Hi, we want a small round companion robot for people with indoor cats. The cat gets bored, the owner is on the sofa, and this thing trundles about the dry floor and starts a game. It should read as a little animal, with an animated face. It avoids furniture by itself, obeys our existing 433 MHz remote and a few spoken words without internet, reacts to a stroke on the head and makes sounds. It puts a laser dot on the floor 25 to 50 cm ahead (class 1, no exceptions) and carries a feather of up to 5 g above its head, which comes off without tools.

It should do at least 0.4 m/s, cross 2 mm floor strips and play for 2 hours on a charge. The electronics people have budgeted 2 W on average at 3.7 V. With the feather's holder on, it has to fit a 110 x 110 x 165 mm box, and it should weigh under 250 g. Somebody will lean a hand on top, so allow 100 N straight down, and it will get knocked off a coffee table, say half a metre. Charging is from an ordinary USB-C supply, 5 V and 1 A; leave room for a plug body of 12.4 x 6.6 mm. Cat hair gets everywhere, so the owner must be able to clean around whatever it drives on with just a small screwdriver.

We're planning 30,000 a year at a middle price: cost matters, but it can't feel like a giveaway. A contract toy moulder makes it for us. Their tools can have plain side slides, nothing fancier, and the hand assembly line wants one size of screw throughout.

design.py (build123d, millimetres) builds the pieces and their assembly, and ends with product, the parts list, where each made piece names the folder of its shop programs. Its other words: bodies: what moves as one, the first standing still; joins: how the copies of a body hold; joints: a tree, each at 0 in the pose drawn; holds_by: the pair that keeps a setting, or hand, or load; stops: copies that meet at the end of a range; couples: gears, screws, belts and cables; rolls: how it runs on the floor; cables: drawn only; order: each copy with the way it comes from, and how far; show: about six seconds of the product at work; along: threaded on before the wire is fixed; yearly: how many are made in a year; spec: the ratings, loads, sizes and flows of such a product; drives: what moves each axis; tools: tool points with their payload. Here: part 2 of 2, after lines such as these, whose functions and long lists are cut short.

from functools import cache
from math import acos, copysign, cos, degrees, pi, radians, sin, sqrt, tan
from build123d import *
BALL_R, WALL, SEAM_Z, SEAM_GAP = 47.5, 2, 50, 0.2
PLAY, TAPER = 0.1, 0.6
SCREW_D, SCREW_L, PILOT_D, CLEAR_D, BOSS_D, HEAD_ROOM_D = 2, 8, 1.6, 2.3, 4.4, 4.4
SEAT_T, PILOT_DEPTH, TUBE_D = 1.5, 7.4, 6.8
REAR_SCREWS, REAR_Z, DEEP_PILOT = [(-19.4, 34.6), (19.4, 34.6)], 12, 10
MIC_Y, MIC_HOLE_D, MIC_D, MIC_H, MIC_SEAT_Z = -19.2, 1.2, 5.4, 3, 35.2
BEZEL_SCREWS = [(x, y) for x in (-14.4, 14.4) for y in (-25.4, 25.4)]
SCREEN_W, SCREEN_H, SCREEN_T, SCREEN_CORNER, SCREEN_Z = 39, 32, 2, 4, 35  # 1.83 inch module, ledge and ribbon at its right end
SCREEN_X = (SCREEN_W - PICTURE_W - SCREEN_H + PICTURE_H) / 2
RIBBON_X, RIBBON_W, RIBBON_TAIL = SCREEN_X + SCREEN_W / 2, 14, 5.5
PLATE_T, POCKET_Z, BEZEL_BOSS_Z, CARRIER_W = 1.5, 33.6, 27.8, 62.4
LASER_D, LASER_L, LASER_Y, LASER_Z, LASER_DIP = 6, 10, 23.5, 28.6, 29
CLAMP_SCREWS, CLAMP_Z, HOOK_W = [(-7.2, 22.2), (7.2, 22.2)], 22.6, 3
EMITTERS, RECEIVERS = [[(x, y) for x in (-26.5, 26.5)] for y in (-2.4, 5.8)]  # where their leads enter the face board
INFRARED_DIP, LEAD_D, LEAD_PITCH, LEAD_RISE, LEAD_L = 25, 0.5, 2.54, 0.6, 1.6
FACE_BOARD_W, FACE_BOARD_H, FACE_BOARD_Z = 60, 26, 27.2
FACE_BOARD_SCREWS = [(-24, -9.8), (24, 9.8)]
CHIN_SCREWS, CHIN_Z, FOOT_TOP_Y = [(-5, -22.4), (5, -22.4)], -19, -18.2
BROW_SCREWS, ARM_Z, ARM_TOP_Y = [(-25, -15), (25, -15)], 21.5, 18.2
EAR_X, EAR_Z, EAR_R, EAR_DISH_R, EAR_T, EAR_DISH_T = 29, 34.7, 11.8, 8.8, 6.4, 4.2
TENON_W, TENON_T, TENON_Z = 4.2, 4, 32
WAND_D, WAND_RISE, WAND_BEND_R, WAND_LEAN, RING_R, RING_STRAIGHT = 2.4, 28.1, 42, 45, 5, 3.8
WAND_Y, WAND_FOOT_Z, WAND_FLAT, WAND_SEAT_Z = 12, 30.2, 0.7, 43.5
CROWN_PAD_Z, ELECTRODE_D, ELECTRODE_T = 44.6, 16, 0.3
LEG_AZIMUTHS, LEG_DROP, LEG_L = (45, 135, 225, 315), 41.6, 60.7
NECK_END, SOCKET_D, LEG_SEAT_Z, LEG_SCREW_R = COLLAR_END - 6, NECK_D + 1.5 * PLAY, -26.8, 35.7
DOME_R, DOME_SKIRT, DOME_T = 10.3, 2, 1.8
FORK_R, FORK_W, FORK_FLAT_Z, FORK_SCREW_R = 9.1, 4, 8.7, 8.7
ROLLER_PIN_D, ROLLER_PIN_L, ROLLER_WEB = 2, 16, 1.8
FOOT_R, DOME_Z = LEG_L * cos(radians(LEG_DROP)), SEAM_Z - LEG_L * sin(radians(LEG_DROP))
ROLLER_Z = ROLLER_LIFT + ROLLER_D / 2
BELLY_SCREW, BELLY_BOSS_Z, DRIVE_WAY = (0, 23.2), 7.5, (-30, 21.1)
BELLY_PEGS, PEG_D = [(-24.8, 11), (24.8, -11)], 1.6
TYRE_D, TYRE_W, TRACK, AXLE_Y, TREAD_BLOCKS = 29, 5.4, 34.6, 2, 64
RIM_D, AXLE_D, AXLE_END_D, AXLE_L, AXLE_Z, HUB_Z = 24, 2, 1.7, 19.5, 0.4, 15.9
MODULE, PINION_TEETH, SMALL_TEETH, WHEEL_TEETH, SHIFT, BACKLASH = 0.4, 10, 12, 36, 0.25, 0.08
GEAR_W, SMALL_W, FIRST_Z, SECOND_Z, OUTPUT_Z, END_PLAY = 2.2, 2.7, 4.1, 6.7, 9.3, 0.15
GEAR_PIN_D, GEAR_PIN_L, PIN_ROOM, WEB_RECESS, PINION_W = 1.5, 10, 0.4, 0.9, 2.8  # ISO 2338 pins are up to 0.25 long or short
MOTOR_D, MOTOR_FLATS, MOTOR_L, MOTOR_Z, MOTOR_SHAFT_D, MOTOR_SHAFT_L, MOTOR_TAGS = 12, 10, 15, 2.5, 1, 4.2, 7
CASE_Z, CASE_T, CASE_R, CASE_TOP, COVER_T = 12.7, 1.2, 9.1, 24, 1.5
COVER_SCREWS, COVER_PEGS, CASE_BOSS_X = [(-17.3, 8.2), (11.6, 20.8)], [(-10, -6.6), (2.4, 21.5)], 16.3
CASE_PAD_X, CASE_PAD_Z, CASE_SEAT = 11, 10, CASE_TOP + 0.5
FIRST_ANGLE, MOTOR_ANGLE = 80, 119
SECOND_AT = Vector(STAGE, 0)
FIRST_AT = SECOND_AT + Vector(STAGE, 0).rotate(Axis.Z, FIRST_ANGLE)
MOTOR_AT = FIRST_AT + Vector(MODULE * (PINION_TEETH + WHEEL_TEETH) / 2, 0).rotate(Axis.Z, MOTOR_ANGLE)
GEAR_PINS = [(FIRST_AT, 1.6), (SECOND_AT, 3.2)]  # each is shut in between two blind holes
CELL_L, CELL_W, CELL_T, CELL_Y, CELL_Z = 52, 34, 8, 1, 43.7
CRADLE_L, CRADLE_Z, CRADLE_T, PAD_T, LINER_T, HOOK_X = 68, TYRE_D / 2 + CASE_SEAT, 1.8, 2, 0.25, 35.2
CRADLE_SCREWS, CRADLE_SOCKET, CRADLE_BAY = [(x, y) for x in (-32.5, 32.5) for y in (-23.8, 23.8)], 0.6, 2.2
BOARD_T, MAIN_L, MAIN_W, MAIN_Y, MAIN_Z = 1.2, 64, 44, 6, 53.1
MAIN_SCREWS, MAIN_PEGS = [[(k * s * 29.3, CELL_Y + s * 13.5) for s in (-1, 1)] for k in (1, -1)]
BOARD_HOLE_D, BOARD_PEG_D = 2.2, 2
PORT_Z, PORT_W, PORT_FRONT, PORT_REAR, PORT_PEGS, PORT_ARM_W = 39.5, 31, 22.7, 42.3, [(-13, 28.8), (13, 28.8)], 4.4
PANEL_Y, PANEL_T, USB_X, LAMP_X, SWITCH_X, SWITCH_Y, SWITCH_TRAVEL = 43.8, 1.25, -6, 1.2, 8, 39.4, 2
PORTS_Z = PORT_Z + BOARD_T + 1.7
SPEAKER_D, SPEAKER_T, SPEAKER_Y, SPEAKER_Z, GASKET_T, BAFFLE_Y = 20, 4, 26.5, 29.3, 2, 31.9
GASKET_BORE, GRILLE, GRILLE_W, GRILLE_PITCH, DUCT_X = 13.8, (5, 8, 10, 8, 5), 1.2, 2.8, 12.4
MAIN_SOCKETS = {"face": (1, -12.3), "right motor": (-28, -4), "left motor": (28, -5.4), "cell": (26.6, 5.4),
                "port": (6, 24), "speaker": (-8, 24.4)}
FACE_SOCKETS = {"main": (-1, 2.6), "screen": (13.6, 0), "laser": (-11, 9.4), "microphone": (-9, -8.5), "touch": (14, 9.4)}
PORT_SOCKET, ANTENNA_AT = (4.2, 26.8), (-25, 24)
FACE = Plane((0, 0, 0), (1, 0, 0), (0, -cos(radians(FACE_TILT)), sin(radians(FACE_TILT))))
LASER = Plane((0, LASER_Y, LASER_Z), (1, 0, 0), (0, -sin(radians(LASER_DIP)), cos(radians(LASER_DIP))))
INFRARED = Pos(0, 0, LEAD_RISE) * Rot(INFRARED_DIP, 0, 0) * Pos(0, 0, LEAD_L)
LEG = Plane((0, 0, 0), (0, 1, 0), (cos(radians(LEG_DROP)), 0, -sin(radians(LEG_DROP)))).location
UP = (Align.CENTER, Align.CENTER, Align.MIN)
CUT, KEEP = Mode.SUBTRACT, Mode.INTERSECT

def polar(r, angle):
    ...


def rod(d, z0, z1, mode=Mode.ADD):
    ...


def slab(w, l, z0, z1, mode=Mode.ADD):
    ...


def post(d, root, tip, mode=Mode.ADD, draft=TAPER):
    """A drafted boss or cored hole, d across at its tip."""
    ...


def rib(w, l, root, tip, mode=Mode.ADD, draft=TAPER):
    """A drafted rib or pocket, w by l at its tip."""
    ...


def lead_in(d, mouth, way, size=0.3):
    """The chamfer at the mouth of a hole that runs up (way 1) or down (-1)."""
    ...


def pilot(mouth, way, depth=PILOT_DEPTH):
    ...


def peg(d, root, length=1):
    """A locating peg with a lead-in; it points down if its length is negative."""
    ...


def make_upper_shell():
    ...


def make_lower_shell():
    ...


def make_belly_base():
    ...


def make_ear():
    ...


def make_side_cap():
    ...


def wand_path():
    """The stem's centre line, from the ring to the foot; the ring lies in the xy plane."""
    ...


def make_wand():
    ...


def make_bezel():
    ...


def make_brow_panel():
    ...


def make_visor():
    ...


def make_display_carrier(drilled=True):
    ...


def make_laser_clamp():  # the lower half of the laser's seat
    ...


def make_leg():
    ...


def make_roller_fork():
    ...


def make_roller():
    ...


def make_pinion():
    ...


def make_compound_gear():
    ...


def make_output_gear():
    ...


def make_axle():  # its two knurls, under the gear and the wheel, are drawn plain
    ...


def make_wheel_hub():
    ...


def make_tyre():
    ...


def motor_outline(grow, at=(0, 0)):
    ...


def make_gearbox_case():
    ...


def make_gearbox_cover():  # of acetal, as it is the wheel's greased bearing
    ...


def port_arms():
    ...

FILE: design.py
def make_cradle():
    floor, wall, middle, width = CRADLE_Z + CRADLE_T, 1.25, (0, CELL_Y + CRADLE_BAY / 2), CELL_W + CRADLE_BAY
    lugs = [Edge.make_line((x - copysign(3, x), 0.6 * y), (x, y)) for x, y in CRADLE_SCREWS]
    with BuildPart() as cradle:
        with BuildSketch(Plane.XY.offset(CRADLE_Z)):
            with Locations(middle):
                RectangleRounded(CRADLE_L, width + 3.6, 2)
            for lug in lugs:
                SlotArc(lug, 7)
            for s, name in ((-1, "right motor"), (1, "left motor")):  # hooks that keep the motors' wires off the tyres
                with Locations((s * HOOK_X, MAIN_SOCKETS[name][1] + 0.4)):
                    RectangleRounded(3.8, 6, 0.6)
                    with Locations((0, 1.2)):
                        SlotOverall(6, 1.3, rotation=90, mode=CUT)
        extrude(amount=CRADLE_T)
        with Locations(middle):  # unbroken walls and a gusset on each lug carry a hand's weight from the shell to the wheels
            rib(CELL_L + 0.7 + 2 * wall, width + 0.7 + 2 * wall, floor, MAIN_Z - 0.3)
        for lug in lugs:
            length = lug.length - 2.6
            with Locations(Plane(lug @ (length / 2 / lug.length), lug % 0, (0, 0, 1))):
                rib(length, 1.4, floor, floor + 7)
        with Locations(*MAIN_SCREWS, *MAIN_PEGS):
            post(BOSS_D, floor, MAIN_Z)
        with Locations(*MAIN_PEGS):
            peg(BOARD_PEG_D, MAIN_Z)
            post(BOARD_PEG_D, CRADLE_Z, MAIN_Z - SEAT_T, CUT)
        extrude(Plane.XY.offset(PORT_Z + BOARD_T) * port_arms(), CRADLE_T, dir=(0, 0, 1))
        with Locations(*PORT_PEGS):  # two arms hold the port board down, and their pegs take the push of the charging plug
            peg(BOARD_PEG_D, PORT_Z + BOARD_T, -BOARD_T)
        with Locations(middle):
            rib(CELL_L + 0.5, width + 0.5, MAIN_Z, floor, CUT)
            with GridLocations(13, 0, 4, 1):  # the cell lies on four ribs, whose upright ends keep it out of the rear screw's bay
                slab(1.2, width + 1, floor, CELL_Z - LINER_T)
                with Locations((0, CELL_W / 2 + 0.6)):
                    rib(1.2, CRADLE_BAY + 0.4, floor, MAIN_Z - 1)
        with Locations((CELL_L / 2 + 1, CELL_Y + 6)):  # the cell's lead
            rib(3, 6, MAIN_Z, CELL_Z + 1, CUT, 2)
        with Locations(*MAIN_SCREWS):
            pilot(MAIN_Z, -1, DEEP_PILOT)
        for at, room in zip(CRADLE_SCREWS, (0, 0.3, 0.3, 0.3)):  # sockets for the shell's posts: the first places the cradle, the others take its scatter
            with Locations(at):
                post(BOSS_D - 0.2 + room, CRADLE_Z, CRADLE_Z + CRADLE_SOCKET, CUT)
                lead_in(BOSS_D - 0.2 + room, CRADLE_Z, 1)
                rod(CLEAR_D + room, CRADLE_Z, floor, CUT)
        with Locations(*[(s * CASE_PAD_Z, AXLE_Y + s * CASE_PAD_X) for s in (-1, 1)]):
            rod(PEG_D + 1.5 * PLAY, CRADLE_Z, floor, CUT)
        with Locations((0, AXLE_Y - CASE_BOSS_X), (0, AXLE_Y + CASE_BOSS_X)):
            rod(CLEAR_D, CRADLE_Z, floor, CUT)
    return cradle.part


def make_switch_cap():  # its flange is shut in between the switch and the panel
    with BuildPart() as cap:
        slab(9, 3.2, 0, 1)
        slab(3.6, 3.2, 1, 3.9)
        slab(1.5 + PLAY, 1.5 + PLAY, 0, 2.1, CUT)
    return cap.part


def make_foam_pad():  # one behind the screen, one on the cell
    with BuildPart() as pad:
        with BuildSketch():
            RectangleRounded(30, 18, 2)
        extrude(amount=PAD_T)
    return pad.part


def make_cell_liner():  # keeps the cell off the gearbox's screws
    with BuildPart() as liner:
        with BuildSketch():
            RectangleRounded(CELL_L, CELL_W, 2)
        extrude(amount=LINER_T)
    return liner.part


def make_speaker_gasket():
    with BuildPart() as gasket:
        rod(SPEAKER_D, 0, GASKET_T)
        rod(GASKET_BORE, 0, GASKET_T, CUT)
    return gasket.part


def make_touch_electrode():
    with BuildPart() as electrode:
        rod(ELECTRODE_D, 0, ELECTRODE_T)
    return electrode.part


def make_main_board():
    with BuildPart() as board:
        with BuildSketch():
            with Locations((0, MAIN_Y)):
                RectangleRounded(MAIN_L, MAIN_W, 3)
            with Locations(*MAIN_SCREWS, *MAIN_PEGS):
                Circle(BOARD_HOLE_D / 2, mode=CUT)
            with Locations(ANTENNA_AT):
                Circle(0.425, mode=CUT)
        extrude(amount=BOARD_T)
    return board.part


def make_face_board():  # its part side looks into the ball
    with BuildPart() as board:
        with BuildSketch():
            RectangleRounded(FACE_BOARD_W, FACE_BOARD_H, 3)
            with Locations(*[(-x, y) for x, y in FACE_BOARD_SCREWS]):
                Circle(BOARD_HOLE_D / 2, mode=CUT)
            with Locations((-RIBBON_X, 0)):
                SlotOverall(RIBBON_TAIL + 2.5, 1.6, rotation=90, mode=CUT)
            with Locations(*EMITTERS, *RECEIVERS):
                with GridLocations(LEAD_PITCH, 0, 2, 1):
                    Circle(0.45, mode=CUT)
        extrude(amount=BOARD_T)
    return board.part


def make_port_board():
    with BuildPart() as board:
        with BuildSketch() as outline:
            half = [(PORT_W / 2, PORT_FRONT), (PORT_W / 2, PORT_REAR - 2.4), (PORT_W / 2 - 2.4, PORT_REAR)]
            Polygon(*half, *[(-x, y) for x, y in reversed(half)], align=None)
            fillet(outline.vertices(), 1)
            with Locations(*PORT_PEGS):
                Circle(BOARD_HOLE_D / 2, mode=CUT)
        extrude(amount=BOARD_T)
    return board.part


# ---- Bought parts
def make_screw():  # thread-forming, with 2 d of full thread in the plastic
    with BuildPart() as screw:
        rod(3.8, 0, 1.66)
        fillet(screw.edges().sort_by(Axis.Z)[-1], 0.7)
        rod(SCREW_D, 1.6 - SCREW_L, 0)
        with Locations((0, 0, -SCREW_L)):
            Cone(0.2, SCREW_D / 2, 1.6, align=UP)
        with PolarLocations(0, 2, 0, 180):
            slab(2, 0.45, 0.7, 1.66, CUT)
    return screw.part


def dowel(d, length):
    with BuildPart() as pin:
        rod(d, 0, length)
        chamfer(pin.edges().filter_by(GeomType.CIRCLE), d / 10)
    return pin.part


def make_gear_pin():
    return dowel(GEAR_PIN_D, GEAR_PIN_L)


def make_roller_pin():
    return dowel(ROLLER_PIN_D, ROLLER_PIN_L)


def make_motor():  # N20 can with its boss and two tags
    with BuildPart() as motor:
        extrude(motor_outline(0), MOTOR_L, dir=(0, 0, -1))
        rod(4, 0, 0.7)
        with GridLocations(MOTOR_TAGS, 0, 2, 1):
            slab(0.3, 1.5, -MOTOR_L - 2.2, -MOTOR_L)
        rod(MOTOR_SHAFT_D + 0.06, 1 - MOTOR_L, 0.7, CUT)
        rod(8.6, 3 - MOTOR_L, -1.5, CUT)
    return motor.part


def make_motor_rotor():  # the knurl under the pinion is drawn plain
    with BuildPart() as rotor:
        rod(MOTOR_SHAFT_D, 1.1 - MOTOR_L, MOTOR_SHAFT_L)
        rod(8, 3.1 - MOTOR_L, -1.6)
    return rotor.part


def make_cell():
    with BuildPart() as cell:
        slab(CELL_L, CELL_W, 0, CELL_T)
        fillet(cell.edges().filter_by(Axis.X), 2)
    return cell.part


def make_screen():
    with BuildPart() as screen:
        with BuildSketch():
            RectangleRounded(SCREEN_W, SCREEN_H, SCREEN_CORNER)
        extrude(amount=SCREEN_T)
    return screen.part


def make_laser():
    with BuildPart() as laser:
        rod(LASER_D, -LASER_L, 0)
        chamfer(laser.edges().sort_by(Axis.Z)[-1], 0.3)
        rod(2.4, -1, 0, CUT)
    return laser.part


def make_infrared_part():  # a 3 mm package; its leads are formed to aim it 8.5 degrees below level
    with BuildPart() as part:
        with Locations(INFRARED):
            rod(3.8, 0, 1)
            rod(3, 1, 3.6)
            with Locations((0, 0, 3.6)):
                Sphere(1.5, arc_size1=0, align=UP)
        with BuildSketch(Plane.YZ.offset((LEAD_PITCH - LEAD_D) / 2), Plane.YZ.offset(-(LEAD_PITCH + LEAD_D) / 2)):
            with BuildLine():
                knee = Vector(0, LEAD_RISE)
                FilletPolyline((0, -BOARD_T - 0.8), knee, knee + Vector(0, LEAD_L + 0.3).rotate(Axis.Z, INFRARED_DIP), radius=1.5)
            trace(line_width=LEAD_D)
        extrude(amount=LEAD_D)
    return part.part


def make_microphone():
    with BuildPart() as microphone:
        rod(MIC_D, 0, MIC_H)
        rod(1.6, MIC_H - 1, MIC_H, CUT)
    return microphone.part


def make_speaker():
    with BuildPart() as speaker:
        rod(SPEAKER_D, 0, SPEAKER_T)
        post(6, SPEAKER_T, SPEAKER_T - 1, CUT, 76)
    return speaker.part


def make_antenna():  # a coil of copper wire on a straight leg, drawn as a tube
    with BuildPart() as antenna:
        rod(5, 3, 18)
        rod(4, 3.5, 18, CUT)
        rod(0.7, -BOARD_T - 1, 3)
    return antenna.part


def make_power_switch():
    with BuildPart() as body:
        slab(9, 3.6, -1.7, 1.8)
        with Locations((0, 0.2)):
            slab(3 + SWITCH_TRAVEL, 2, -1, 1, CUT)
        with Locations((0, 1.3)):
            slab(1.7 + SWITCH_TRAVEL, 1, -0.8, 0.8, CUT)
    return body.part


def make_switch_slider():
    with BuildPart() as slider:
        with Locations((0, 0.2)):
            slab(3, 1.9, -0.95, 0.95)
        with Locations((0, 2.4)):
            slab(1.5, 2.8, -0.75, 0.75)
    return slider.part


# ---- Places in the product
BALL = Pos(0, 0, SEAM_Z)
HEAD = BALL * FACE.location
FACE_BOARD = HEAD * Pos(0, 0, FACE_BOARD_Z) * Rot(0, 180, 0)
GEARBOX = Plane((0, AXLE_Y, TYRE_D / 2), (0, 1, 0), (1, 0, 0)).location
SIDES = {"right": GEARBOX, "left": GEARBOX * Rot(0, 180, 0)}
CORNERS = dict(zip(("rear right", "rear left", "front left", "front right"), LEG_AZIMUTHS))
FEET = [polar(FOOT_R, a) for a in LEG_AZIMUTHS]
SWITCH = Pos(SWITCH_X, SWITCH_Y, PORTS_Z)
SLIDER = SWITCH * Pos(SWITCH_TRAVEL / 2, 0, 0)
WAND = BALL * Pos(0, WAND_Y, WAND_FOOT_Z) * Rot(90 - WAND_LEAN, 0, 0) * Pos(-(wand_path() @ 1))
BACKWARD, OVER = Rot(-90, 0, 0), Rot(180, 0, 0)


def meshed(turn, count, other, line):
    """The turn of a gear of other teeth whose centre lies toward line from a gear of count teeth."""
    return line + 180 + 180 / other + (line - turn) * count / other


SECOND_TURN = meshed(0, WHEEL_TEETH, SMALL_TEETH, 0)
FIRST_TURN = meshed(SECOND_TURN, WHEEL_TEETH, SMALL_TEETH, FIRST_ANGLE)
PINION_TURN = meshed(FIRST_TURN, WHEEL_TEETH, PINION_TEETH, MOTOR_ANGLE)

SCREWS = {
    "Leg screw": [BALL * Pos(*polar(LEG_SCREW_R, a), LEG_SEAT_Z + SEAT_T) for a in LEG_AZIMUTHS],
    "Fork screw": [Pos(*polar(FOOT_R - FORK_SCREW_R, a), DOME_Z - DOME_SKIRT - SEAT_T) * OVER for a in LEG_AZIMUTHS],
    "Cover screw": [side * Pos(x, y, CASE_Z + COVER_T) for side in SIDES.values() for x, y in COVER_SCREWS],
    "Gearbox screw": [Pos(0, AXLE_Y + s * CASE_BOSS_X, CRADLE_Z + CRADLE_T) for s in (-1, 1)],
    "Cradle screw": [Pos(x, y, CRADLE_Z + CRADLE_T) for x, y in CRADLE_SCREWS],
    "Main board screw": [Pos(x, y, MAIN_Z + BOARD_T) for x, y in MAIN_SCREWS],
    "Bezel screw": [HEAD * Pos(x, y, BEZEL_BOSS_Z - SEAT_T) * OVER for x, y in BEZEL_SCREWS],
    "Clamp screw": [HEAD * Pos(x, y, CLAMP_Z) * OVER for x, y in CLAMP_SCREWS],
    "Face board screw": [HEAD * Pos(x, y, FACE_BOARD_Z - BOARD_T) * OVER for x, y in FACE_BOARD_SCREWS],
    "Ear screw": [BALL * Pos(s * EAR_X, 0, TENON_Z - SEAT_T) * OVER for s in (1, -1)],
    "Brow screw": [BALL * Pos(x, y, ARM_Z) * OVER for x, y in BROW_SCREWS],
    "Shell screw": [BALL * Pos(x, y, REAR_Z - SEAT_T) * OVER for x, y in REAR_SCREWS],
    "Belly screw": [Pos(*BELLY_SCREW, BELLY_BOSS_Z - SEAT_T) * OVER, *[BALL * Pos(x, y, CHIN_Z - SEAT_T) * OVER for x, y in CHIN_SCREWS]],
}

if __name__ == "__main__":
    leg, fork, roller, roller_pin = make_leg(), make_roller_fork(), make_roller(), make_roller_pin()
    ear, side_cap, cover, gear, gear_pin = make_ear(), make_side_cap(), make_gearbox_cover(), make_compound_gear(), make_gear_pin()
    motor, rotor, pinion, output_gear = make_motor(), make_motor_rotor(), make_pinion(), make_output_gear()
    axle, hub, tyre, screw, pad = make_axle(), make_wheel_hub(), make_tyre(), make_screw(), make_foam_pad()
    emitter, receiver, sides = make_infrared_part(), make_infrared_part(), list(SIDES.values())
    assembly = Compound(children=[
        BALL * make_lower_shell(),  # Lower shell-1
        BALL * make_upper_shell(),  # Upper shell-1
        Pos() * make_belly_base(),  # Belly base-1
        HEAD * make_bezel(),  # Bezel-1
        HEAD * make_brow_panel(),  # Brow panel-1
        HEAD * make_visor(),  # Visor-1
        HEAD * make_display_carrier(),  # Display carrier-1
        HEAD * Pos(SCREEN_X, 0, SCREEN_Z) * make_screen(),  # Screen-1
        HEAD * Pos(0, MIC_Y, MIC_SEAT_Z) * make_microphone(),  # Microphone-1
        HEAD * LASER.location * make_laser(),  # Laser-1
        HEAD * make_laser_clamp(),  # Laser clamp-1
        FACE_BOARD * make_face_board(),  # Face board-1
        *[HEAD * Pos(x, y, FACE_BOARD_Z) * emitter for x, y in EMITTERS],  # Infrared emitter
        *[HEAD * Pos(x, y, FACE_BOARD_Z) * receiver for x, y in RECEIVERS],  # Infrared receiver
        *[place * pad for place in (HEAD * Pos(SCREEN_X, 0, POCKET_Z), Pos(0, CELL_Y, MAIN_Z - PAD_T))],  # Foam pad
        *[BALL * Rot(0, 0, a) * Pos(EAR_X, 0, EAR_Z) * ear for a in (0, 180)],  # Ear
        *[BALL * Rot(0, 0, a) * Plane.YZ.location * side_cap for a in (0, 180)],  # Side cap
        WAND * make_wand(),  # Wand-1
        BALL * Pos(0, 0, CROWN_PAD_Z - ELECTRODE_T) * make_touch_electrode(),  # Touch electrode-1
        *[Rot(0, 0, a) * Pos(FOOT_R, 0, DOME_Z) * leg for a in LEG_AZIMUTHS],  # Leg
        *[Pos(x, y, DOME_Z) * Rot(0, 0, 180 if x > 0 else 0) * fork for x, y in FEET],  # Roller fork
        *[Pos(x, y, ROLLER_Z) * Rot(0, 90, 0) * roller for x, y in FEET],  # Roller
        *[Pos(x - ROLLER_PIN_L / 2, y, ROLLER_Z) * Rot(0, 90, 0) * roller_pin for x, y in FEET],  # Roller pin
        GEARBOX * make_gearbox_case(),  # Gearbox case-1
        *[side * cover for side in sides],  # Gearbox cover
        *[side * Pos(MOTOR_AT.X, MOTOR_AT.Y, MOTOR_Z) * motor for side in sides],  # Motor
        *[side * Pos(MOTOR_AT.X, MOTOR_AT.Y, MOTOR_Z) * rotor for side in sides],  # Motor rotor
        *[side * Pos(MOTOR_AT.X, MOTOR_AT.Y, MOTOR_Z + MOTOR_SHAFT_L - PINION_W) * Rot(0, 0, PINION_TURN) * pinion for side in sides],  # Pinion
        *[side * Pos(at.X, at.Y, foot) * gear_pin for side in sides for at, foot in GEAR_PINS],  # Gear pin
        *[side * Pos(at.X, at.Y, z) * Rot(0, 0, turn) * gear for side in sides
          for at, z, turn in ((FIRST_AT, FIRST_Z, FIRST_TURN), (SECOND_AT, SECOND_Z, SECOND_TURN))],  # Compound gear
        *[side * Pos(0, 0, OUTPUT_Z) * output_gear for side in sides],  # Output gear
        *[side * Pos(0, 0, AXLE_Z) * axle for side in sides],  # Axle
        *[side * Pos(0, 0, TRACK / 2) * hub for side in sides],  # Wheel hub
        *[side * Pos(0, 0, TRACK / 2) * tyre for side in sides],  # Tyre
        Pos() * make_cradle(),  # Cradle-1
        Pos(0, CELL_Y, CELL_Z - LINER_T) * make_cell_liner(),  # Cell liner-1
        Pos(0, CELL_Y, CELL_Z) * make_cell(),  # Battery-1
        Pos(0, 0, MAIN_Z) * make_main_board(),  # Main board-1
        Pos(*ANTENNA_AT, MAIN_Z + BOARD_T) * make_antenna(),  # Antenna-1
        Pos(0, 0, PORT_Z) * make_port_board(),  # Port board-1
        SWITCH * make_power_switch(),  # Power switch-1
        SLIDER * make_switch_slider(),  # Switch slider-1
        SLIDER * Pos(0, 1.9, 0) * BACKWARD * make_switch_cap(),  # Switch cap-1
        Pos(0, SPEAKER_Y, SPEAKER_Z) * BACKWARD * make_speaker(),  # Speaker-1
        Pos(0, SPEAKER_Y + SPEAKER_T, SPEAKER_Z) * BACKWARD * make_speaker_gasket(),  # Speaker gasket-1
        *[place * screw for places in SCREWS.values() for place in places],  # Screw
    ])


def spot(place, x=0, y=0, z=0):
    return [round(v, 2) for v in (place * Pos(x, y, z)).position]


def way(place, x=0, y=0, z=1):
    return [round(v, 4) for v in (place * Pos(x, y, z)).position - place.position]


def screws(kind):
    kinds = [k for k, places in SCREWS.items() for _ in places]
    return [f"Screw-{n}" for n, k in enumerate(kinds, 1) if k == kind]

def put(*copies, along=(0, 0, 1), travel=60):
    return {"put": list(copies), "from": list(along), "travel": travel}


def driven(kind, *some):
    return [put(name, along=way(place), travel=12) for k, (name, place) in enumerate(zip(screws(kind), SCREWS[kind])) if not some or k in some]


def lead(d, start, points, end, finish="black rubber"):
    """A cable from start through points to end; start and end are each a place and the way that the cable runs there."""
    places = [Vector(p) for p in (start[0], *points, end[0])]
    ways = [(b - a).normalized() for a, b in zip(places, places[1:])]
    ways = [Vector(start[1]), *[a + b for a, b in zip(ways, ways[1:])], Vector(end[1])]
    return {"d": d, "finish": finish, "through": [["body", [round(v, 2) for v in p], [round(v, 3) for v in w.normalized()]] for p, w in zip(places, ways)]}


def wires(count, d, start, points, end, across=(1, 0, 0), pitch=1, tags=None):
    """Wires side by side at the plug's pitch; tags is their pitch at the start, if that differs."""
    colours = ["red", *["white"] * (count - 2), "black"]
    steps = [Vector(across) * (k - (count - 1) / 2) for k in range(count)]
    return [lead(d, (Vector(start[0]) + step * (tags or pitch), start[1]), [Vector(p) + step * pitch for p in points],
                 (Vector(end[0]) + step * pitch, end[1]), f"{colour} rubber") for step, colour in zip(steps, colours)]


def moulded(folder, material="ABS", finish="#1c1c1e plastic"):
    return {"folder": folder, "material": material, "finish": finish}


def main_socket(name, height=2.8):
    return (*MAIN_SOCKETS[name], MAIN_Z + BOARD_T + height), (0, 0, -1)


def face_socket(name):
    return spot(HEAD, *FACE_SOCKETS[name], FACE_BOARD_Z - BOARD_T - 2.8), way(HEAD)


def in_head(*points):
    return [spot(HEAD, *p) for p in points]


def motor_leads(name, side):
    """Out over the tyre, through the cradle's hook and up round the main board's end."""
    x, y, z = tags = spot(side, MOTOR_AT.X, MOTOR_AT.Y, MOTOR_Z - MOTOR_L - 2)
    s, (_, socket_y) = x / abs(x), MAIN_SOCKETS[f"{name} motor"]
    points = [(s * 22, (y + socket_y) / 2, z + 0.6), (s * 31, socket_y, z + 1.6), (s * HOOK_X, socket_y, CRADLE_Z + CRADLE_T / 2), (s * HOOK_X, socket_y, 45.5),
              (s * 37, socket_y, 58), (s * 32.5, socket_y, 63.3)]
    return wires(2, 0.8, (tags, (s, 0, 0)), points, main_socket(f"{name} motor"), (0, 1, 0), 1.25, MOTOR_TAGS)


MOTOR = "brushed DC motor N20, 3.7 V 0.2 A, 0.7 A at stall, 12000 rpm, with knurled 1 mm shaft and 100 nF suppressor"
SLIDE_SWITCH = "slide switch SPDT JS102011SAQN, 6 V 0.3 A"
DRIVES = [(n, name, side) for n, (name, side) in enumerate(SIDES.items(), 1)]
INFRARED_PARTS = [f"Infrared {kind}-{n}" for kind in ("emitter", "receiver") for n in (1, 2)]
ACROSS, BEHIND = [1, 0, 0], way(HEAD, z=-1)

product = {
    "name": "Companion robot, a cat toy on wheels",
    "yearly": 30000,
    "pieces": {
        "Lower shell": moulded("lower_shell", "PC-ABS"),
        "Upper shell": moulded("upper_shell", "PC-ABS"),
        "Belly base": moulded("belly_base"),
        "Bezel": moulded("bezel", finish="#232325 plastic"),
        "Brow panel": moulded("brow_panel", finish="#232325 plastic"),
        "Visor": moulded("visor", "PC", "#2e2e32 plastic"),  # smoked, not opaque: it passes the screen's light, laser and infrared
        "Display carrier": moulded("display_carrier"),
        "Laser clamp": moulded("laser_clamp"),
        "Ear": moulded("ear", finish="#232325 plastic"),
        "Side cap": moulded("side_cap", finish="#232325 plastic"),
        "Wand": moulded("wand", "PA6"),
        "Leg": moulded("leg"),
        "Roller fork": moulded("roller_fork"),
        "Roller": moulded("roller", "acetal (POM)", "black plastic"),
        "Gearbox case": moulded("gearbox_case", finish="grey plastic"),
        "Gearbox cover": moulded("gearbox_cover", "acetal (POM)", "grey plastic"),
        "Pinion": moulded("pinion", "acetal (POM)", "white plastic"),
        "Compound gear": moulded("compound_gear", "acetal (POM)", "white plastic"),
        "Output gear": moulded("output_gear", "acetal (POM)", "white plastic"),
        "Wheel hub": moulded("wheel_hub"),
        "Tyre": moulded("tyre", "TPE", "black rubber"),
        "Cradle": moulded("cradle", finish="grey plastic"),
        "Switch cap": moulded("switch_cap"),
        "Axle": {"folder": "axle", "material": "stainless steel 304", "finish": "stainless steel"},
        "Foam pad": {"folder": "foam_pad", "material": "foam", "finish": "black foam"},
        "Cell liner": {"folder": "cell_liner", "material": "PET", "finish": "black plastic"},
        "Speaker gasket": {"folder": "speaker_gasket", "material": "foam", "finish": "black foam"},
        "Touch electrode": {"folder": "touch_electrode", "material": "copper", "finish": "copper"},
        "Main board": {"folder": "main_board", "material": "FR4", "finish": "green"},
        "Face board": {"folder": "face_board", "material": "FR4", "finish": "green"},
        "Port board": {"folder": "port_board", "material": "FR4", "finish": "green"},
        "Screw": {"bought": f"TAPPING {SCREW_D}x{SCREW_L}"},
        "Gear pin": {"bought": f"ISO2338 {GEAR_PIN_D}x{GEAR_PIN_L}"},
        "Roller pin": {"bought": f"ISO2338 {ROLLER_PIN_D}x{ROLLER_PIN_L}"},
        "Motor": {"bought": MOTOR, "finish": "zinc steel", "material": "steel", "grams": 3.6},
        "Motor rotor": {"bought": MOTOR, "finish": "steel", "material": "steel", "grams": 1.6},
        "Battery": {"bought": "lithium polymer cell 803450, 3.7 V 1.5 Ah, with protection board and 10k thermistor", "finish": "aluminium", "grams": 28},
        "Screen": {"bought": "TFT display module 1.83 inch, 240 x 284, SPI, 3.3 V 0.15 W", "finish": "black plastic", "grams": 5},
        "Laser": {"bought": "laser diode module 650 nm class 1, 6 x 10, 3 V 20 mA", "finish": "brass", "material": "brass", "grams": 1.3},
        "Infrared emitter": {"bought": "infrared LED 3 mm, 940 nm, 100 mA, formed leads", "finish": "clear", "material": "acrylic", "grams": 0.1},
        "Infrared receiver": {"bought": "phototransistor SFH 309 FA with daylight filter, 3 mm, formed leads", "finish": "black plastic", "material": "acrylic", "grams": 0.1},
        "Microphone": {"bought": "electret microphone 4 mm in rubber boot, 3 V 0.5 mA", "finish": "black rubber", "material": "rubber", "grams": 0.2},
        "Speaker": {"bought": "speaker 20 mm, 8 ohm 1 W", "finish": "zinc steel", "grams": 2.6},
        "Antenna": {"bought": "coil antenna 433 MHz", "finish": "copper", "material": "copper", "grams": 0.7},
        "Power switch": {"bought": SLIDE_SWITCH, "finish": "zinc steel", "grams": 0.3},
        "Switch slider": {"bought": SLIDE_SWITCH, "finish": "black plastic", "grams": 0.03},
    },
    "bodies": {
        "body": ["Lower shell-1"],
        **{f"{name} {body}": copies for n, name, _ in DRIVES for body, copies in (
            ("wheel", [f"Axle-{n}", f"Output gear-{n}", f"Wheel hub-{n}", f"Tyre-{n}"]),
            ("second gear", [f"Compound gear-{2 * n}"]), ("first gear", [f"Compound gear-{2 * n - 1}"]),
            ("rotor", [f"Motor rotor-{n}", f"Pinion-{n}"]))},
        **{f"{corner} roller": [f"Roller-{n}"] for n, corner in enumerate(CORNERS, 1)},
        "switch": ["Switch slider-1", "Switch cap-1"],
    },
    "joins": [
        *[[f"{a}-{n}", f"{b}-{n}", "press"] for n in (1, 2)
          for a, b in (("Pinion", "Motor rotor"), ("Output gear", "Axle"), ("Wheel hub", "Axle"))],
        *[[f"Tyre-{n}", f"Wheel hub-{n}", "snap"] for n in (1, 2)],
        ["Wand-1", "Upper shell-1", "snap"],  # a detent with ramps both ways, which the owner pulls out with about 11 N
        ["Microphone-1", "Display carrier-1", "press"], ["Touch electrode-1", "Upper shell-1", "glue"],
        ["Foam pad-1", "Display carrier-1", "glue"], ["Foam pad-2", "Battery-1", "glue"], ["Speaker gasket-1", "Speaker-1", "glue"],
        ["Power switch-1", "Port board-1", "solder"], ["Antenna-1", "Main board-1", "solder"],
        *[[copy, "Face board-1", "solder"] for copy in INFRARED_PARTS],
    ],
    "joints": [
        *[{"name": f"{name} {body}", "type": "hinge", "on": "body", "moves": f"{name} {body}", "at": spot(side, at.X, at.Y, z), "axis": ACROSS}
          for _, name, side in DRIVES for body, at, z in (
            ("wheel", Vector(), TRACK / 2), ("second gear", SECOND_AT, SECOND_Z), ("first gear", FIRST_AT, FIRST_Z), ("rotor", MOTOR_AT, MOTOR_Z))],
        *[{"name": f"{corner} roller", "type": "hinge", "on": "body", "moves": f"{corner} roller", "at": [x, y, ROLLER_Z], "axis": ACROSS}
          for corner, (x, y) in zip(CORNERS, FEET)],
        {"name": "switch", "type": "slide", "on": "body", "moves": "switch", "at": spot(SLIDER), "axis": ACROSS, "range": [-SWITCH_TRAVEL, 0],
         "holds_by": ["Switch slider-1", "Power switch-1"]},
    ],
    "stops": [{"joint": "switch", "at": at, "between": ["Switch slider-1", "Power switch-1"]} for at in (-SWITCH_TRAVEL, 0)],
    "couples": [
        {"follows": f"{name} {follower}", "drive": f"{name} {driver}", "ratio": -WHEEL_TEETH / count, "between": between}
        for n, name, _ in DRIVES for follower, driver, count, between in (
            ("second gear", "wheel", SMALL_TEETH, [f"Compound gear-{2 * n}", f"Output gear-{n}"]),
            ("first gear", "second gear", SMALL_TEETH, [f"Compound gear-{2 * n - 1}", f"Compound gear-{2 * n}"]),
            ("rotor", "first gear", PINION_TEETH, [f"Pinion-{n}", f"Compound gear-{2 * n - 1}"]))],
    # 32.4 to 1 at 73%: the motor's 0.22 mN m at 10000 rpm, and 1.1 mN m at the bridge's limit of 0.45 A; 0.47 m/s on the floor.
    "drives": [{"joint": f"{name} wheel", "by": [f"Motor-{n}", f"Motor rotor-{n}"], "rated": 0.005, "peak": 0.025, "speed": 1850, "brake": False}
               for n, name, _ in DRIVES],
    "tools": [{"on": "Wand-1", "at": spot(WAND, y=RING_R + RING_STRAIGHT / 2), "payload_kg": 0.005}],
    "rolls": {"along": [0, -1, 0], "wheels": [*[[f"{name} wheel", f"Tyre-{n}"] for n, name, _ in DRIVES],
                                              *[[f"{corner} roller", f"Roller-{n}"] for n, corner in enumerate(CORNERS, 1)]]},
    # Rails. VBUS: USB-C, 5 V 1 A, for the 0.5 A charger on the port board, and for the robot while it charges (motors off).
    # VBAT: the cell, 3.7 V, behind its protection and a 2 A fuse. VSYS: VBUS or else VBAT, behind the main switch's transistor, 1.4 A,
    # for bridges, amplifier and both regulators. 5V: step-up, 0.25 A, for the speech chip. 3V3: regulator, 0.6 A, for the rest.
    # Motors: one half of the DRV8847 each, limited to 0.45 A, by a pair of wires; the controller reads both currents, and stops a motor
    # that stalls for a second. Speaker: PAM8302, by a pair of wires. VBUS, main switch, charge state and thermistor: the port harness.
    # Screen (its ribbon), laser (a pair, transistor and resistor), microphone (a pair, speech chip), head sensor (one wire, AT42QT1010) and the two
    # infrared pairs (analogue inputs) meet on the face board. The face harness is the head's only lead: with its loop of 110 mm it is
    # plugged while the head lies on its face in front of the body.
    "cables": [
        *[wire for name, side in SIDES.items() for wire in motor_leads(name, side)],
        *wires(3, 1.2, ((CELL_L / 2, CELL_Y + 6, CELL_Z + CELL_T / 2), (1, 0, 0)), [(35, 6.4, 50.7), (38.6, 4.4, 59.7), (32.6, 4.6, 66.5)],
               main_socket("cell", 5.5), (0, -1, 0), 2),
        *wires(6, 0.9, ((*PORT_SOCKET, PORT_Z + BOARD_T + 3), (0, 0, 1)), [(4.6, 29, 48.2), (5.2, 33.4, 57), (5.8, 28.8, 62.8)], main_socket("port"), pitch=1.25),
        *wires(2, 0.6, ((-3, SPEAKER_Y, SPEAKER_Z + 2), (0, -1, 0)),
               [(-5.5, 23.9, 32.4), (-13, 23.9, 35), (-17.4, 24.2, 39.5), (-16.4, 26.5, 45.6), (-10, 31, 50.4), (-8, 32, 58), (-8, 28.2, 62.3)],
               main_socket("speaker"), (0.8, 0, 0.6), tags=3),
        lead(0.7, ((5, 3, SEAM_Z + CROWN_PAD_Z - ELECTRODE_T), (0, 0, -1)), [(10, 3, 86), (19, 2, 78), (18, -6, 67), (14.6, -14, 64.4)], face_socket("touch"), "yellow rubber"),
        *wires(15, 0.6, (face_socket("main")[0], BEHIND), [(-1, -17, 61), (-0.5, -13, 67.5), (0, -4, 72), (0, 10, 75.5), (0, 24, 76.5), (0, 32, 72),
                                                           (0, 25, 67), (0.5, 10, 64.5), (1, -4, 63), (1, -10.6, 61.5)], main_socket("face")),
        lead(0.2, (spot(HEAD, RIBBON_X, 0, SCREEN_Z + 0.6), ACROSS), in_head((RIBBON_X + 1.2, 0, 34), (RIBBON_X + 0.4, 0, 30), (RIBBON_X, 0, 26.4)),
             (spot(HEAD, RIBBON_X - 2.2, 0, FACE_BOARD_Z - BOARD_T - 1), (-1, 0, 0)), "orange plastic"),
        *wires(2, 0.6, (spot(HEAD * LASER.location, z=-LASER_L), way(HEAD * LASER.location, z=-1)),
               in_head((-2, 28.6, 15), (-8, 22, 12.5), (-11, 11, 18)), face_socket("laser"), (-1, 0, 0), tags=2.4),
        *wires(2, 0.6, (spot(HEAD, 0, MIC_Y, MIC_SEAT_Z), BEHIND), in_head((0, MIC_Y, 29), (-1.5, -16, 22), (-6, -11, 18)),
               face_socket("microphone"), (-1, 0, 0), 2),
    ],
    "order": [
        put("Lower shell-1"),
        *[step for n in range(1, 5) for step in (
            {"group": f"fork {n}", "steps": [put(f"Roller fork-{n}"), put(f"Roller-{n}", along=(0, 0, -1), travel=20),
                                             put(f"Roller pin-{n}", along=ACROSS, travel=20)]},
            {"group": f"leg {n}", "steps": [put(f"Leg-{n}"), put(f"@fork {n}", along=(0, 0, -1), travel=20),
                                            *driven("Fork screw", n - 1)]},
            put(f"@leg {n}", along=way(Rot(0, 0, LEG_AZIMUTHS[n - 1]) * LEG), travel=15))],
        *driven("Leg screw"),
        {"group": "speaker", "steps": [put("Speaker-1"), put("Speaker gasket-1", along=(0, 1, 0), travel=10)]},
        put("@speaker", travel=40),
        {"group": "port", "steps": [put("Port board-1"), put("Power switch-1", "Switch slider-1", travel=10),
                                    put("Switch cap-1", along=(0, 1, 0), travel=10)]},
        {"put": ["@port"], "path": [[0, -2.8, 0], [0, 0, 25]]},
        {"group": "drive", "steps": [
            put("Gearbox case-1"),
            *[step for n, _, side in DRIVES for step in (
                put(f"Gear pin-{2 * n - 1}", f"Gear pin-{2 * n}", along=way(side), travel=20),
                put(f"Motor-{n}", f"Motor rotor-{n}", along=way(side, z=-1), travel=25),
                put(f"Pinion-{n}", along=way(side), travel=15))],
            *[step for n, name, side in DRIVES for step in (
                put(f"Compound gear-{2 * n - 1}", along=way(side), travel=15),
                put(f"Compound gear-{2 * n}", along=way(side), travel=15),
                {"group": f"{name} axle", "steps": [put(f"Axle-{n}"), put(f"Output gear-{n}", along=way(side, z=-1), travel=15)]},
                put(f"@{name} axle", along=way(side), travel=20),
                put(f"Gearbox cover-{n}", along=way(side), travel=15),
                *driven("Cover screw", 2 * n - 2, 2 * n - 1))],
            *[step for n, name, side in DRIVES for step in (
                {"group": f"{name} wheel", "steps": [put(f"Wheel hub-{n}"), put(f"Tyre-{n}", along=way(side), travel=10)]},
                put(f"@{name} wheel", along=way(side), travel=10))],
            put("Cradle-1", travel=20), *driven("Gearbox screw")]},
        put("@drive"), *driven("Cradle screw"),
        put("Cell liner-1", travel=20), put("Battery-1", travel=20), put("Foam pad-2", travel=10),
        {"group": "main", "steps": [put("Main board-1"), put("Antenna-1", travel=10)]},
        put("@main", travel=20), *driven("Main board screw"),
        put("Side cap-1", "Side cap-2", travel=25),
        {"group": "carrier", "steps": [
            put("Display carrier-1"), put("Foam pad-1", along=way(HEAD), travel=10), put("Screen-1", along=way(HEAD), travel=10),
            put("Microphone-1", along=way(HEAD), travel=10), put("Laser-1", along=way(HEAD * LASER.location, z=-1), travel=15),
            put("Laser clamp-1", along=BEHIND, travel=15), *driven("Clamp screw")]},
        {"group": "face board", "steps": [put("Face board-1"), put(*INFRARED_PARTS, along=way(HEAD), travel=10)]},
        {"group": "face", "steps": [
            put("Bezel-1"), put("Brow panel-1", along=BEHIND, travel=15), put("Visor-1", along=BEHIND, travel=15),
            put("@carrier", along=BEHIND, travel=15), *driven("Bezel screw"),
            put("@face board", along=BEHIND, travel=20), *driven("Face board screw")]},
        {"group": "head", "steps": [
            put("Upper shell-1"), put("Ear-1", "Ear-2", travel=20), *driven("Ear screw"),
            put("Touch electrode-1", along=(0, 0, -1)), put("@face", along=way(HEAD, y=-1, z=0), travel=60), *driven("Brow screw")]},
        put("@head"), *driven("Shell screw"),
        put("Belly base-1", along=(0, 0, -1), travel=35), *driven("Belly screw"),
        put("Wand-1", travel=20),
    ],
    "show": [
        {"light": True, "seconds": 0.5},
        {"move": {"roll": 150}, "seconds": 1.5},
        {"move": {"roll": 60}, "seconds": 1},
        {"move": {"roll": 240}, "seconds": 1.5},
        {"move": {"roll": 0}, "seconds": 1.5},
    ],
    "spec": {"grams": 200, "volts": 3.7, "watts": 2, "run_hours": 2, "use": "toy",
             "loads": [{"on": "Upper shell-1", "newtons": 100, "way": [0, 0, -1]}]},  # a hand that leans on it
}
